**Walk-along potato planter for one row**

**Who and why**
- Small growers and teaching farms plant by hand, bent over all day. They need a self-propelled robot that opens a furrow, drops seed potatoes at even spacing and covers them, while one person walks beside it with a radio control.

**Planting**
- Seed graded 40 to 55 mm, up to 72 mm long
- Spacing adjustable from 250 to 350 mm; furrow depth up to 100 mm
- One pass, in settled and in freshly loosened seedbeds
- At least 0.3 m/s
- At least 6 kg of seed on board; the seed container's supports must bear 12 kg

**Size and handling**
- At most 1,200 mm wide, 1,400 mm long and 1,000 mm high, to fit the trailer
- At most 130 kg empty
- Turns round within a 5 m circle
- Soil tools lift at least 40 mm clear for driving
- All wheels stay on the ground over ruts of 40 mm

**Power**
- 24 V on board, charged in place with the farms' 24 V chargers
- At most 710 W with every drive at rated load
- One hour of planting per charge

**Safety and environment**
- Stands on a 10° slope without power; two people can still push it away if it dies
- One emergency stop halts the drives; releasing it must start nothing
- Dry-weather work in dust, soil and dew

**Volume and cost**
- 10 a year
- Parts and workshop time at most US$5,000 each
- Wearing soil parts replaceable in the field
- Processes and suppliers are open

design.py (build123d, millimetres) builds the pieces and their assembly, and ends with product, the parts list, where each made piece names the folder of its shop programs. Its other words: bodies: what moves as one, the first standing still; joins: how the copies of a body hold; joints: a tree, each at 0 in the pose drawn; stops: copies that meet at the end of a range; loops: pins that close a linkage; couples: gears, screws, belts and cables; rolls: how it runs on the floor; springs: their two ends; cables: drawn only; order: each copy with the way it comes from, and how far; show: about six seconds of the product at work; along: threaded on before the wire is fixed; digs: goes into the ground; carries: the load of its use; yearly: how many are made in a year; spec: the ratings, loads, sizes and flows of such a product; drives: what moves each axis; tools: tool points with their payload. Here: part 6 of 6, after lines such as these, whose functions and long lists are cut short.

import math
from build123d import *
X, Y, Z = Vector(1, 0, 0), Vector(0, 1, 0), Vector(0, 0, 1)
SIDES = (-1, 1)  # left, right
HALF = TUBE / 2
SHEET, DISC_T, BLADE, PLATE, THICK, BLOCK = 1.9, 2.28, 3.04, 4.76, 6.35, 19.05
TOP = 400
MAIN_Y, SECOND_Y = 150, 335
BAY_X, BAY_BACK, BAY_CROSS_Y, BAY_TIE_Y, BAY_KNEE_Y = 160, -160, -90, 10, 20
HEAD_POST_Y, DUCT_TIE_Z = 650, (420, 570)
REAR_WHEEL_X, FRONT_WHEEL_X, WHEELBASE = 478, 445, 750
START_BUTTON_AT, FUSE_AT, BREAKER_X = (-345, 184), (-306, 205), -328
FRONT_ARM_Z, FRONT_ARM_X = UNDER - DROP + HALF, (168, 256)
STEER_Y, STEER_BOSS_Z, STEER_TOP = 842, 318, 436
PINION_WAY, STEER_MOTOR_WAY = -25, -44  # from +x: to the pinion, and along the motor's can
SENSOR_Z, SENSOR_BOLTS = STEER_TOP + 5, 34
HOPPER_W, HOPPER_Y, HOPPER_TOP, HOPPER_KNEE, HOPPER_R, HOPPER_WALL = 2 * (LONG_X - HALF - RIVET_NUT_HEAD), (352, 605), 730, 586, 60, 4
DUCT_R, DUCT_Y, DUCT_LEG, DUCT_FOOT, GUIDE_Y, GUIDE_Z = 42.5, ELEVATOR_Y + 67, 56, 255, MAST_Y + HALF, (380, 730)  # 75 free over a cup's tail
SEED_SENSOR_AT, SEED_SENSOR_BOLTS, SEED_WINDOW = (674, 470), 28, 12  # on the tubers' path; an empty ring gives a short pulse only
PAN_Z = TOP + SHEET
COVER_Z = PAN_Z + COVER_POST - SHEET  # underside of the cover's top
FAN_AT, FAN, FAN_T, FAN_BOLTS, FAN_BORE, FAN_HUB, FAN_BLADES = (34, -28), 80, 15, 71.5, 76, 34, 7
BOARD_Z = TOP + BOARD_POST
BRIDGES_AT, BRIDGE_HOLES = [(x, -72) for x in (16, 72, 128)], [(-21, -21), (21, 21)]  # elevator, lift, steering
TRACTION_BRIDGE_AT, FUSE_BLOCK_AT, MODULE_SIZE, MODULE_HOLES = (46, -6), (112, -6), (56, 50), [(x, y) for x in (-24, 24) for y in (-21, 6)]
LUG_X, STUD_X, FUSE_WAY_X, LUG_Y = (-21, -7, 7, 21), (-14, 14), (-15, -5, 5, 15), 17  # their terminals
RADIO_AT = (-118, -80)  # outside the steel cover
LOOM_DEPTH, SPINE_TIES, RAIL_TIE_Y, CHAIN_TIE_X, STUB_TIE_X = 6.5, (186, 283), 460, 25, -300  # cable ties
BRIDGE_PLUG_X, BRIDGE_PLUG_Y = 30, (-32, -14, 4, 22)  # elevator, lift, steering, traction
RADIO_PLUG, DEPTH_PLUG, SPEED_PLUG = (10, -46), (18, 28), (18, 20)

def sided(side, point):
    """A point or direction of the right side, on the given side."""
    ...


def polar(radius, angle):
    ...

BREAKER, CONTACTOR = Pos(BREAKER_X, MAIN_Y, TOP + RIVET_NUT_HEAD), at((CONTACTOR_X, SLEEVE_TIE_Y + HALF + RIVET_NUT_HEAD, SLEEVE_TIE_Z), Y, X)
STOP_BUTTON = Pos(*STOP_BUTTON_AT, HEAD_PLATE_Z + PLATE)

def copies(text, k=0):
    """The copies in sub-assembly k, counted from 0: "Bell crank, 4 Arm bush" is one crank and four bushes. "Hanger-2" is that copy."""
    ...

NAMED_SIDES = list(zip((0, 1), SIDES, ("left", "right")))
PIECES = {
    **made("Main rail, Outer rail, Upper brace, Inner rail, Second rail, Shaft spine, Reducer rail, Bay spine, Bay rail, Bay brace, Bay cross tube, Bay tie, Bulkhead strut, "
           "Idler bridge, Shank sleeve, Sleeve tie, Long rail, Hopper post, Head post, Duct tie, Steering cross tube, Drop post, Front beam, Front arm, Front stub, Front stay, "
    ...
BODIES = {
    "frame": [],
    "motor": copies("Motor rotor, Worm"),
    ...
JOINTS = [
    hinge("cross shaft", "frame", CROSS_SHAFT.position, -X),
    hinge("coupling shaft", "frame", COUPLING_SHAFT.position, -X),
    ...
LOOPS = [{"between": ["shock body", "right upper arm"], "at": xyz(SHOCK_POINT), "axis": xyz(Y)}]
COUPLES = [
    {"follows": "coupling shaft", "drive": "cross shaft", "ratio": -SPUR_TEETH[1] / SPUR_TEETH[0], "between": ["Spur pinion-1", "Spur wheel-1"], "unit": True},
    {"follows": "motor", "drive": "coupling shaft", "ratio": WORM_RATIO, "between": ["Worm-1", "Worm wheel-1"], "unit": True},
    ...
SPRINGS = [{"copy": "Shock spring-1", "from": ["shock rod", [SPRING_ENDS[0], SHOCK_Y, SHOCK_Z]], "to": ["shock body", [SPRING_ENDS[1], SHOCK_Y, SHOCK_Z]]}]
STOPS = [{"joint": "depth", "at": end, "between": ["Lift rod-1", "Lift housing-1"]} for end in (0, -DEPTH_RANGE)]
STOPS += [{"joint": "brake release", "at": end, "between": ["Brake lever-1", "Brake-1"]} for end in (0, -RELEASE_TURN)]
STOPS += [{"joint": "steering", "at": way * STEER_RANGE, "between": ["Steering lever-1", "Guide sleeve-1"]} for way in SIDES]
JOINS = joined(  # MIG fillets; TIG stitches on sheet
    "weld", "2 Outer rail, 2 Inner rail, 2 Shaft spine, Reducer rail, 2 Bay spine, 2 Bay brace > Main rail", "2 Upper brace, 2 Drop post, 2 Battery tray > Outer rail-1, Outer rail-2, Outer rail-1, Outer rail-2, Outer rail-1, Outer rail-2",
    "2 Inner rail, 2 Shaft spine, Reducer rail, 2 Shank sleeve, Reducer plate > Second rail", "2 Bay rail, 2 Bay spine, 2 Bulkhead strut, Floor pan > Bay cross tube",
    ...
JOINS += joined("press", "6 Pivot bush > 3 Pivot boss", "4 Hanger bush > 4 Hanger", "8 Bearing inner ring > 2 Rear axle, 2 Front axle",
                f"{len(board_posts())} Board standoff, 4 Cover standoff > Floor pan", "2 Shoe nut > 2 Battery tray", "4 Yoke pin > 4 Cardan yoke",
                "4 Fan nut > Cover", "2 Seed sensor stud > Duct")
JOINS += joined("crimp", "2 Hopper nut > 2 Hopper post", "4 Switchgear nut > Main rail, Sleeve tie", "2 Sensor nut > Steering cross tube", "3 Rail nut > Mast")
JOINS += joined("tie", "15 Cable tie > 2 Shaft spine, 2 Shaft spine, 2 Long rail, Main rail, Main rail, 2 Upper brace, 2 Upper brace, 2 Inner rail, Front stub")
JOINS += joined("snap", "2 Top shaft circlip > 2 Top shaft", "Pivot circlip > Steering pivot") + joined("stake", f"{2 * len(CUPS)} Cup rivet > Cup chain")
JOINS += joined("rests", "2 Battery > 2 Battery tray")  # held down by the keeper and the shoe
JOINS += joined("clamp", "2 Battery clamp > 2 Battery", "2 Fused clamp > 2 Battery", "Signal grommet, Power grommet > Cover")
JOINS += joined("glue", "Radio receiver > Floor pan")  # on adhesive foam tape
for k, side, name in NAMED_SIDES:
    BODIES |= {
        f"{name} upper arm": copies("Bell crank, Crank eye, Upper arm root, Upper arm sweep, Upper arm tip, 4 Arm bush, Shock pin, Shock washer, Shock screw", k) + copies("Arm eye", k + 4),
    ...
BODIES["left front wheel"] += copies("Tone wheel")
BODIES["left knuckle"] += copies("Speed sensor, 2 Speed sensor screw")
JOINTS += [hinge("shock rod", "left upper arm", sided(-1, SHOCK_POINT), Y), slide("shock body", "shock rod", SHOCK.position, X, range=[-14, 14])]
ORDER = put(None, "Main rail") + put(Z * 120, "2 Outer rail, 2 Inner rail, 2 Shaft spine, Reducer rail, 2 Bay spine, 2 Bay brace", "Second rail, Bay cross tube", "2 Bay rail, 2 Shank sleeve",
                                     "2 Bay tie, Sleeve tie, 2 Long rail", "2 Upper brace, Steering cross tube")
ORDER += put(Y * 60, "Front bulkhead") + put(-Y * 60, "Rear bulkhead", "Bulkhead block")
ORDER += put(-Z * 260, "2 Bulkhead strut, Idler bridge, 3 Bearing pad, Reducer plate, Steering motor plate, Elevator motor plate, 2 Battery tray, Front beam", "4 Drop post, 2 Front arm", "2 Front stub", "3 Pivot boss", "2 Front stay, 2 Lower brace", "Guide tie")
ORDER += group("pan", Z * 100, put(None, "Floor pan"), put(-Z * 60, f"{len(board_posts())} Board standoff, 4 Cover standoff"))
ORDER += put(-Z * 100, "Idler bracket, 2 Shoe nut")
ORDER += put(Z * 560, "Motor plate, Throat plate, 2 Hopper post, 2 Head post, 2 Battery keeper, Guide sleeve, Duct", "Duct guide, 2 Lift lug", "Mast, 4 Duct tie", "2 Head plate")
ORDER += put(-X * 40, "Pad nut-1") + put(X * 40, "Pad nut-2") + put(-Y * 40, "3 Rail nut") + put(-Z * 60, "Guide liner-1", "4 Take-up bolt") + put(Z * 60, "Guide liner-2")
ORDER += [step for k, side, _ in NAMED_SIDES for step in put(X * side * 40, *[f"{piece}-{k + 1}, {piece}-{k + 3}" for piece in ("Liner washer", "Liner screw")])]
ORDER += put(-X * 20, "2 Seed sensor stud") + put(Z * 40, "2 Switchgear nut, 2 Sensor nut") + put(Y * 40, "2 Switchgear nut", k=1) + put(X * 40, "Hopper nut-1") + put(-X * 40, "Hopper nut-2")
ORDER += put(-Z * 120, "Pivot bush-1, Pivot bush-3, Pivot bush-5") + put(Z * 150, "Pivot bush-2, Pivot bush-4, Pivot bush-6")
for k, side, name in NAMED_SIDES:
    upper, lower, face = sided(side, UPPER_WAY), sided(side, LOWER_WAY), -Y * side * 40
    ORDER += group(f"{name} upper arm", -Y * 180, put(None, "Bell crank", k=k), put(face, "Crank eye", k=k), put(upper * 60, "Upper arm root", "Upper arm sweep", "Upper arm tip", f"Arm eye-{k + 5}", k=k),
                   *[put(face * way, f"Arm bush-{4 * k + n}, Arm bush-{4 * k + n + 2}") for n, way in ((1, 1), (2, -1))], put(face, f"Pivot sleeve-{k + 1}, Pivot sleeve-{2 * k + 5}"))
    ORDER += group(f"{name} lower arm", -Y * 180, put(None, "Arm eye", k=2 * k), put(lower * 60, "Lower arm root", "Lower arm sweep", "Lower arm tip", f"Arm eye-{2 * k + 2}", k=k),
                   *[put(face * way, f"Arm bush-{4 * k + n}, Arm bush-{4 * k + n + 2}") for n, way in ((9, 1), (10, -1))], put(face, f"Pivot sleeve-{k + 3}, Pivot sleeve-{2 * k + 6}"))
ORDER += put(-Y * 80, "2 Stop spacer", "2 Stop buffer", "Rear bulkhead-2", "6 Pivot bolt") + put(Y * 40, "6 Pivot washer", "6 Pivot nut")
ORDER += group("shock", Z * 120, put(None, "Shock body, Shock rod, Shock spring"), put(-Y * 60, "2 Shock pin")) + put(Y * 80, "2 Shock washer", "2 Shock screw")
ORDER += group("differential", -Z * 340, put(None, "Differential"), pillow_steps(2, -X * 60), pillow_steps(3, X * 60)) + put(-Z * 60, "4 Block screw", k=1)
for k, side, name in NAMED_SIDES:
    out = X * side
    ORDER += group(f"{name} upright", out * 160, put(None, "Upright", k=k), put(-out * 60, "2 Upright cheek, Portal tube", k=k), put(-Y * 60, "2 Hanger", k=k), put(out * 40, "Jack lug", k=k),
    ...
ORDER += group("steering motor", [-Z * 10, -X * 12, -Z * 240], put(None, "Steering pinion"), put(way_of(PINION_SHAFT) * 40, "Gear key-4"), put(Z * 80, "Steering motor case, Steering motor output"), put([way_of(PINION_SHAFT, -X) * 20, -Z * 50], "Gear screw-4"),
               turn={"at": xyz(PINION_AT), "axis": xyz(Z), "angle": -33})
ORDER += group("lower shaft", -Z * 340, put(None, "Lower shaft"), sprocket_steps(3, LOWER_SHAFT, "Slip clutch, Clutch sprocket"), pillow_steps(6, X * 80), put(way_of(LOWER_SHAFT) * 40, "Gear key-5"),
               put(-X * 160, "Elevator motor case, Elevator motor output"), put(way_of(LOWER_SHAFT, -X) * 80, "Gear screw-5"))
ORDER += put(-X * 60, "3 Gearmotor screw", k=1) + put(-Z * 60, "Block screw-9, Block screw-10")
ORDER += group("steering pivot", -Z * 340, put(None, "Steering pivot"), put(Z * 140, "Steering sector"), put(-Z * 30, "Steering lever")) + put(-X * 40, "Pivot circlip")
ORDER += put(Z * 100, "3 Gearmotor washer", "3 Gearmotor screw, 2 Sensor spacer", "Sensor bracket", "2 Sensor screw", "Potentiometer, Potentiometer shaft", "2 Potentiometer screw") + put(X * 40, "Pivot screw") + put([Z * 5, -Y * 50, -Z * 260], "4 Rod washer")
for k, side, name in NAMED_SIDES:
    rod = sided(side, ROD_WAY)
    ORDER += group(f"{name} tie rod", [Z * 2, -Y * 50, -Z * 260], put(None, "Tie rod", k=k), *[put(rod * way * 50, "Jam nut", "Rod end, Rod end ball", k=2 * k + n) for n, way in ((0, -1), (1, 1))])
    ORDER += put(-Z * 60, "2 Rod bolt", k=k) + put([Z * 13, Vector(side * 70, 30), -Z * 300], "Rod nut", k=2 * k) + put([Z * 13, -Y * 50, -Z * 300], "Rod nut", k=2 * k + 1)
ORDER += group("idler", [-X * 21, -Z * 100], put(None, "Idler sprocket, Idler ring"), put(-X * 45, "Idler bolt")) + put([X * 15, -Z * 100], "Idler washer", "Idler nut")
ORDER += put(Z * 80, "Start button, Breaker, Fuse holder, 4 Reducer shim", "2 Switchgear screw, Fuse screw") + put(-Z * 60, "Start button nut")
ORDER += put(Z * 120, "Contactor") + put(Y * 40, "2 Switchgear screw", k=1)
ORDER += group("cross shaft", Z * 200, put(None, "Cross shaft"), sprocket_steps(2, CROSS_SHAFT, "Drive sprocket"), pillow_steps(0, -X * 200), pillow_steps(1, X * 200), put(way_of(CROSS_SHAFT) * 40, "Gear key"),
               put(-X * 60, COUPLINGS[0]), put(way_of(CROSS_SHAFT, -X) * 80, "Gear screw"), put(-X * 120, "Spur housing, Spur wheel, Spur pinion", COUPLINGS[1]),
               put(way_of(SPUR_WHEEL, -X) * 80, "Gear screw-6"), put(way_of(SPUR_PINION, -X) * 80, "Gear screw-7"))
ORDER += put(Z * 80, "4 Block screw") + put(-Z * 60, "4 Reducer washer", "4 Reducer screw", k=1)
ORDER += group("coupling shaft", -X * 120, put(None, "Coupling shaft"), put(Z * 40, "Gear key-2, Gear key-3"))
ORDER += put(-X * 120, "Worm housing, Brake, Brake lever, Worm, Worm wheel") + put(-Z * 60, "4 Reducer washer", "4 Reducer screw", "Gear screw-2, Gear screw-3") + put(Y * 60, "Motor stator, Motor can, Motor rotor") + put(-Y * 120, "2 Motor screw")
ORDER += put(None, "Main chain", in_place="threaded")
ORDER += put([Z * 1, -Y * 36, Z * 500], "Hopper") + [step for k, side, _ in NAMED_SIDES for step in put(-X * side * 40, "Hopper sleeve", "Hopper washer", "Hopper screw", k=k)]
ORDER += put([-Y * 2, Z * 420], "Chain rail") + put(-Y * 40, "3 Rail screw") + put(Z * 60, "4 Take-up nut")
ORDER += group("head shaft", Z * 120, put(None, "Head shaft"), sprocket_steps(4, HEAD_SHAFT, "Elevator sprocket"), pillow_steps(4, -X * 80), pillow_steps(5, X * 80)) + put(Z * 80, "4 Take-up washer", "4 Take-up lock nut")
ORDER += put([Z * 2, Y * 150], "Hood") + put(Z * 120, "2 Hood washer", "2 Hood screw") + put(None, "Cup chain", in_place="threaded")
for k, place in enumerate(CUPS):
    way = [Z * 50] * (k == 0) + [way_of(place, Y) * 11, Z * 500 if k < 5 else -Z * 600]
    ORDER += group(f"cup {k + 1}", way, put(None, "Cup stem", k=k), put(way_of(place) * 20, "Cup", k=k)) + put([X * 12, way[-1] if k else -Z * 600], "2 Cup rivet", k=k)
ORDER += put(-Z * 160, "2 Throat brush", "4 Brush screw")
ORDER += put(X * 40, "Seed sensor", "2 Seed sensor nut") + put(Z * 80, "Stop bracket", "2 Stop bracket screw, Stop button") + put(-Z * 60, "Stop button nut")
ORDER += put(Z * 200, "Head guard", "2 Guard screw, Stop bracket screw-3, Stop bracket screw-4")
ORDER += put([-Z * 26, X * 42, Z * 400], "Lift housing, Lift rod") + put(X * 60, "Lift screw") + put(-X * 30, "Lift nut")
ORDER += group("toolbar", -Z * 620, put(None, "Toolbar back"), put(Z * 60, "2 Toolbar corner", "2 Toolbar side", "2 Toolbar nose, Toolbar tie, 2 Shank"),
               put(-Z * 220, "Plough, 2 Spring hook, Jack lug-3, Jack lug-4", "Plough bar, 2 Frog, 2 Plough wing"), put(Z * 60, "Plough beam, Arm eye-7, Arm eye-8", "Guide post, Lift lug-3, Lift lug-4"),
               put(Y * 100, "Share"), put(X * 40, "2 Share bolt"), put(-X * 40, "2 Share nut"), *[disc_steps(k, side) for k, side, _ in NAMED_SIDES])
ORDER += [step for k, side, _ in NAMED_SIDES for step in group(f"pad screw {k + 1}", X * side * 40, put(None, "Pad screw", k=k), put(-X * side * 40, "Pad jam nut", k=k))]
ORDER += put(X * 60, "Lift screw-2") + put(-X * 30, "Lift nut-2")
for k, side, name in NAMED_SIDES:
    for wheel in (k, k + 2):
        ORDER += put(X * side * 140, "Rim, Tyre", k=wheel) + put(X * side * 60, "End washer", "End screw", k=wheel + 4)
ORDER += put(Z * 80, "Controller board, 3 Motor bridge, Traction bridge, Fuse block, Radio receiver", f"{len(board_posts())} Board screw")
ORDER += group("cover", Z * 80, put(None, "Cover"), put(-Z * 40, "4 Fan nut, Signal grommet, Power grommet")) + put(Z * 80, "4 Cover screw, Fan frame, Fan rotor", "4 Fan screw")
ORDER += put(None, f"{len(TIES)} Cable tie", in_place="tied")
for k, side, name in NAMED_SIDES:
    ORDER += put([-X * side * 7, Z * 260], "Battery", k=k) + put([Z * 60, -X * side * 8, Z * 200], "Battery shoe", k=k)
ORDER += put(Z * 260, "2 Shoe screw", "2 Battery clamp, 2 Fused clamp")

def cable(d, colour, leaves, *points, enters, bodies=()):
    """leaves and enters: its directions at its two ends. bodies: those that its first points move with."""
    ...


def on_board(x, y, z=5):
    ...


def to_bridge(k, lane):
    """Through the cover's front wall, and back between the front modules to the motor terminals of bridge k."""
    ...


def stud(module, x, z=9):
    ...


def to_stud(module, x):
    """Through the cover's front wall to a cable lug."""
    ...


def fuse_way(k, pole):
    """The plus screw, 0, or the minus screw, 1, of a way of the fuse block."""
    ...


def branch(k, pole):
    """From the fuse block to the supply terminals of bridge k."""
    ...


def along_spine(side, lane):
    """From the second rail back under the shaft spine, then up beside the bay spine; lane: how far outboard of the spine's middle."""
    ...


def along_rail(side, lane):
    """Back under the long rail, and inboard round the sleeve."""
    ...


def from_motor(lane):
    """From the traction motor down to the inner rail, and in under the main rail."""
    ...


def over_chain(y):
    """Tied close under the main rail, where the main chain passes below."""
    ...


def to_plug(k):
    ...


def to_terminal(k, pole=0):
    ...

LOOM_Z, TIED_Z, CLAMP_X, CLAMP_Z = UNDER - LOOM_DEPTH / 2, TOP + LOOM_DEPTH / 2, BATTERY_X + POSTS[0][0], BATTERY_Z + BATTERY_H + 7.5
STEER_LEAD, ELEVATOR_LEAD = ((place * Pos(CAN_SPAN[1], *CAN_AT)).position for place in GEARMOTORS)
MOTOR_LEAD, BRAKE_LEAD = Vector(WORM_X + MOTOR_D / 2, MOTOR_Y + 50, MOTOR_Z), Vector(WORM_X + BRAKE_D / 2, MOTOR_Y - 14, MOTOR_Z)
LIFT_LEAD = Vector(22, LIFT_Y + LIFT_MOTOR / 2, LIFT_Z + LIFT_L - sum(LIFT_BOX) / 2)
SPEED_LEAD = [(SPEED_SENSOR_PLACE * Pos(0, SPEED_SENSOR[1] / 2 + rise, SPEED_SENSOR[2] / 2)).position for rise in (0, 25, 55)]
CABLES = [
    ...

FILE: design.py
    *[cable(5.5, colour, Vector(-1, way, 1).normalized(), stud(FUSE_BLOCK_AT, x, 14) - X * 2, stud(FUSE_BLOCK_AT, x - 20, 23) + Y * way * 5, stud(TRACTION_BRIDGE_AT, lug + 12, 22) + Y * way * 5, stud(TRACTION_BRIDGE_AT, lug, 10), enters=-Z)
      for colour, x, lug, way in zip(("red", "black"), STUD_X, LUG_X[2:], (1, -1))],
    *[cable(3, colour, Z, *branch(k, pole), enters=-Y) for k in range(3) for pole, colour in enumerate(("red", "black"))],
    *[cable(4, "red", X, MOTOR_LEAD + Z * 5 * n, *from_motor(n), *over_chain(148.5 + 4.2 * n), (56, 140 + 4 * n, 366), (72 + 5 * n, 112, 372), (70 + 5 * n, 76, 404), (46 + 8 * n, 56 - 4 * n, 412), *to_stud(TRACTION_BRIDGE_AT, LUG_X[n]), enters=-Y) for n in (0, 1)],
    cable(6, "black", Y, ELEVATOR_LEAD, (-70, 808, 335), (-70, 765, 378), (-68, 640, 386), (-66, 560, LOOM_Z), (-40, 508, LOOM_Z), (84, 502, LOOM_Z - 1), *along_rail(1, -6.2), *along_spine(1, -6.2)[:4], (33, 125, 372), (33, 104, 390), (24, 66, 410), *to_bridge(0, 12), enters=-Y),
    cable(5, "black", X, LIFT_LEAD, (60, 965, 455), (92, 900, 408), (92, 800, 404), (88, 720, 392), (90, 600, 388), (100, 520, LOOM_Z), *along_rail(1, 0.3), *along_spine(1, 0.3)[:6], (82, 66, 398), *to_bridge(1, 79), enters=-Y),

    cable(6, "black", polar(1, STEER_MOTOR_WAY), STEER_LEAD, (264, 670, 356), (240, 640, 370), (165, 625, LOOM_Z - 3), (128, 540, LOOM_Z - 1), *along_rail(1, 6.5), *along_spine(1, 6.5)[:6], (100, 72, 394), (138, 52, 404), *to_bridge(2, 145), enters=-Y),
    cable(2.5, "red", Y, (BREAKER_X + 10, MAIN_Y + HALF, TOP + 16), (FUSE_AT[0], FUSE_AT[1] - 23, TOP + PLATE + 12), enters=Y),
    cable(2.5, "black", Y, (FUSE_AT[0], FUSE_AT[1] + 23, TOP + PLATE + 18), (-292, 240, 420), (-284, 220, 411), (-279, 180, 408), (-270, 140, 403), (-BAY_X, BAY_KNEE_Y + 6, 405), *to_terminal(0, -1), enters=X),
    cable(2.5, "black", Z, fuse_way(3, 1), (121, -24, 430), (84, -24, 433), (20, -24, 433), (-8, -2, 432), (-60, 10, 431), (-96, 12, 424), to_terminal(0, 1)[1], enters=X),
    cable(3, "black", -Z, (STOP_BUTTON * Pos(0, 0, -40)).position, (165, 660, 670), (132, HEAD_POST_Y, 610), (128, HEAD_POST_Y, 580), (128, HEAD_POST_Y, 470), (128, 638, 420), (118, 626, 406), (99, 616, 401), (74, 545, 385), (40, 496, 386), (-84, 490, LOOM_Z - 1), *along_rail(-1, -7.5), *along_spine(-1, -5), (-90, 40, 408), *to_terminal(1), enters=X),
    *[cable(2, "#1c6a4a", -Z, (START_BUTTON_AT[0], START_BUTTON_AT[1] + 3 * n, TOP + PLATE - 30), (-326, 172 + n, 360), (-280, 138 + n, 363), (-252, 110 + n, LOOM_Z), (-192, 52 + n, LOOM_Z), (-162, 48 + n, 382), (-144, 40 + n, 404), *to_terminal(2, n), enters=X) for n in SIDES],
    cable(3, "black", -X, (CONTACTOR * Pos(-17, 0, 20)).position, (20, 380, 400), (-14, 350, LOOM_Z - 1), (-32, 322, LOOM_Z), *along_spine(-1, -8)[1:], (-100, 36, 408), *to_terminal(3), enters=X),
    cable(3, "black", X, BRAKE_LEAD, (-290, 278, 500), (-268, 272, 412), (-268, 240, LOOM_Z - 6), from_motor(-2)[3], (-112, 160, 363), (-92, 145, 360), *along_spine(-1, 14)[5:], (-106, 36, 408), *to_terminal(4), enters=X),
    cable(3, "black", X, MOTOR_LEAD - Z * 6, *from_motor(-1)[:4], (-112, 159, 369), (-86, 145, 364), *along_spine(-1, 10)[5:], *to_plug(0), enters=-Y),
    cable(3, "black", Y, ELEVATOR_LEAD - X * 6, (-80, 808, 335), (-80, 765, 380), (-80, 620, 387), (-88, 562, 380), (-110, 510, LOOM_Z - 1), *along_rail(-1, 0), *along_spine(-1, 1), *to_plug(1), enters=-Y),
    cable(3, "black", -Y, (0, STEER_Y - 11, SENSOR_Z + 15), (-15, 800, 445), (-70, 750, 402), (-88, 620, 390), (-93, 560, 377), (-114, 515, LOOM_Z - 1), *along_rail(-1, 4), *along_spine(-1, 4), *to_plug(2), enters=-Y),
    cable(3, "black", X, (DUCT_R + SHEET + 14, *SEED_SENSOR_AT), (76, 678, 452), (78, 672, 400), (70, 600, 386), (66, 545, 385), (40, 500, 384), (-88, 494, LOOM_Z - 1), *along_rail(-1, -4), *along_spine(-1, -2), *to_plug(3), enters=-Y),
    cable(3, "black", -X, sided(-1, LIFT_LEAD), (-60, 965, 455), (-92, 900, 408), (-92, 845, 404), (-92, 760, 398), (-92, 620, 393), (-97, 560, 377), (-118, 515, LOOM_Z - 1), *along_rail(-1, 7.5), *along_spine(-1, 7), (-44, 50, 412), (-27, 32, 415), (-26, 14, 424), on_board(*DEPTH_PLUG, 9), enters=-Z),
    cable(2.5, "black", Z, *SPEED_LEAD, (-326, 762, 290), *[(STUB_TIE_X + x, WHEELBASE, FRONT_ARM_Z - HALF - LOOM_DEPTH / 2) for x in (-10, 16)], (-250, 722, 322), (-160, 630, 362), (-126, 530, LOOM_Z - 4),
          *[point - Z * 2 for point in along_rail(-1, 2) + along_spine(-1, -0.5)[:4]], *along_spine(-1, 17)[4:], (-48, 52, 416), (-37, 32, 418), (-38, 6, 426), on_board(*SPEED_PLUG, 9), enters=-Z, bodies=["left knuckle"] * len(SPEED_LEAD)),
    *[cable(1.5, "black", -X, (FAN_AT[0] - FAN / 2, -60 + n, COVER_Z + 6), (-50, -60 + n, COVER_Z + 4), (-96, -60 + n, 434), *to_terminal(5, n), enters=X) for n in SIDES],
    *[cable(2.5, "black", Z, on_board(BRIDGE_PLUG_X, y, 9), on_board(BRIDGE_PLUG_X + 5, y - 9, 19 + 3 * k), (-12, -84, 427 + 3 * k), (2, -93, 427 + 2 * k), *[(x - 20, -93, 427 + 2 * k)] * (k > 0), (x - 2, -93, 426), (x + 4, BRIDGES_AT[k][1] - 21, BOARD_Z + 10), enters=-Z) for k, (y, (x, _)) in enumerate(zip(BRIDGE_PLUG_Y, BRIDGES_AT))],
    cable(2.5, "black", Z, on_board(BRIDGE_PLUG_X, BRIDGE_PLUG_Y[3], 9), (-8, -16, 428), (16, -26, 430), (36, -28, 428), (TRACTION_BRIDGE_AT[0], TRACTION_BRIDGE_AT[1] - 21, BOARD_Z + 10), enters=-Z),
    cable(2.5, "black", Z, on_board(*RADIO_PLUG, 9), (-54, -80, 428), (-82, -80, 422), (RADIO_AT[0] + 20, RADIO_AT[1], PAN_Z + 6), enters=-X),
]

product = {
    "name": "Potato planting robot",
    "yearly": 10,
    "pieces": PIECES,
    "bodies": BODIES,
    "joins": JOINS,
    "joints": JOINTS,
    "stops": STOPS,
    "loops": LOOPS,
    "couples": COUPLES,
    "springs": SPRINGS,
    "rolls": {"along": [0, 1, 0], "wheels": [[f"{name} {end} wheel", f"Tyre-{k + first}"] for end, first in (("rear", 1), ("front", 3)) for k, _, name in NAMED_SIDES], "driven_by": "left rear wheel"},
    "drives": [
        {"joint": "cross shaft", "by": ["Motor stator-1", "Motor rotor-1"], "rated": 33, "peak": 60, "speed": 450, "brake": True},  # 90 N m and 0.37 m/s at the wheels
        {"joint": "steering", "by": ["Steering motor case-1", "Steering motor output-1"], "rated": 36, "peak": 72, "speed": 75},
        {"joint": "elevator", "by": ["Elevator motor case-1", "Elevator motor output-1"], "rated": 7, "peak": 14, "speed": 450},  # a tuber every 200 at 0.37 m/s; the clutch after it slips at 3.5
        {"joint": "depth", "by": ["Lift housing-1", "Lift rod-1"], "rated": 750, "peak": 1000, "speed": 15},
        {"joint": "fan", "by": ["Fan frame-1", "Fan rotor-1"], "rated": 0.003, "peak": 0.005, "speed": 15000},
    ],
    "tools": [{"on": "Hopper-1", "at": [0, sum(HOPPER_Y) / 2, HOPPER_KNEE], "payload_kg": 12}],  # what its supports are rated for; level full it holds about 7 kg
    "carries": [{"on": ["Hopper-1"], "newtons": 120}],
    "digs": copies("2 Covering disc, Plough, Plough bar, Share, 2 Frog, 2 Share bolt, 2 Share nut"),
    "cables": CABLES,
    "order": ORDER,
    "show": [
        {"move": {"depth": -130}, "seconds": 0.8},
        {"move": {"depth": -155, "left disc stalk": 17, "right disc stalk": 17}, "seconds": 0.3},  # a furrow of 100, with the discs riding 25 deep
        {"move": {"cross shaft": 900, "elevator": 560, "fan": 3600, "left disc": 240, "right disc": -240}, "seconds": 2.4, "steady": True},
        {"move": {"depth": 0, "left disc stalk": 0, "right disc stalk": 0}, "seconds": 1},
        {"move": {"steering": 25}, "seconds": 0.5},
        {"move": {"steering": -25}, "seconds": 0.8},
        {"move": {"steering": 0}, "seconds": 0.5},
    ],
    "spec": {"grams": 100000, "volts": 24, "watts": 710},
}
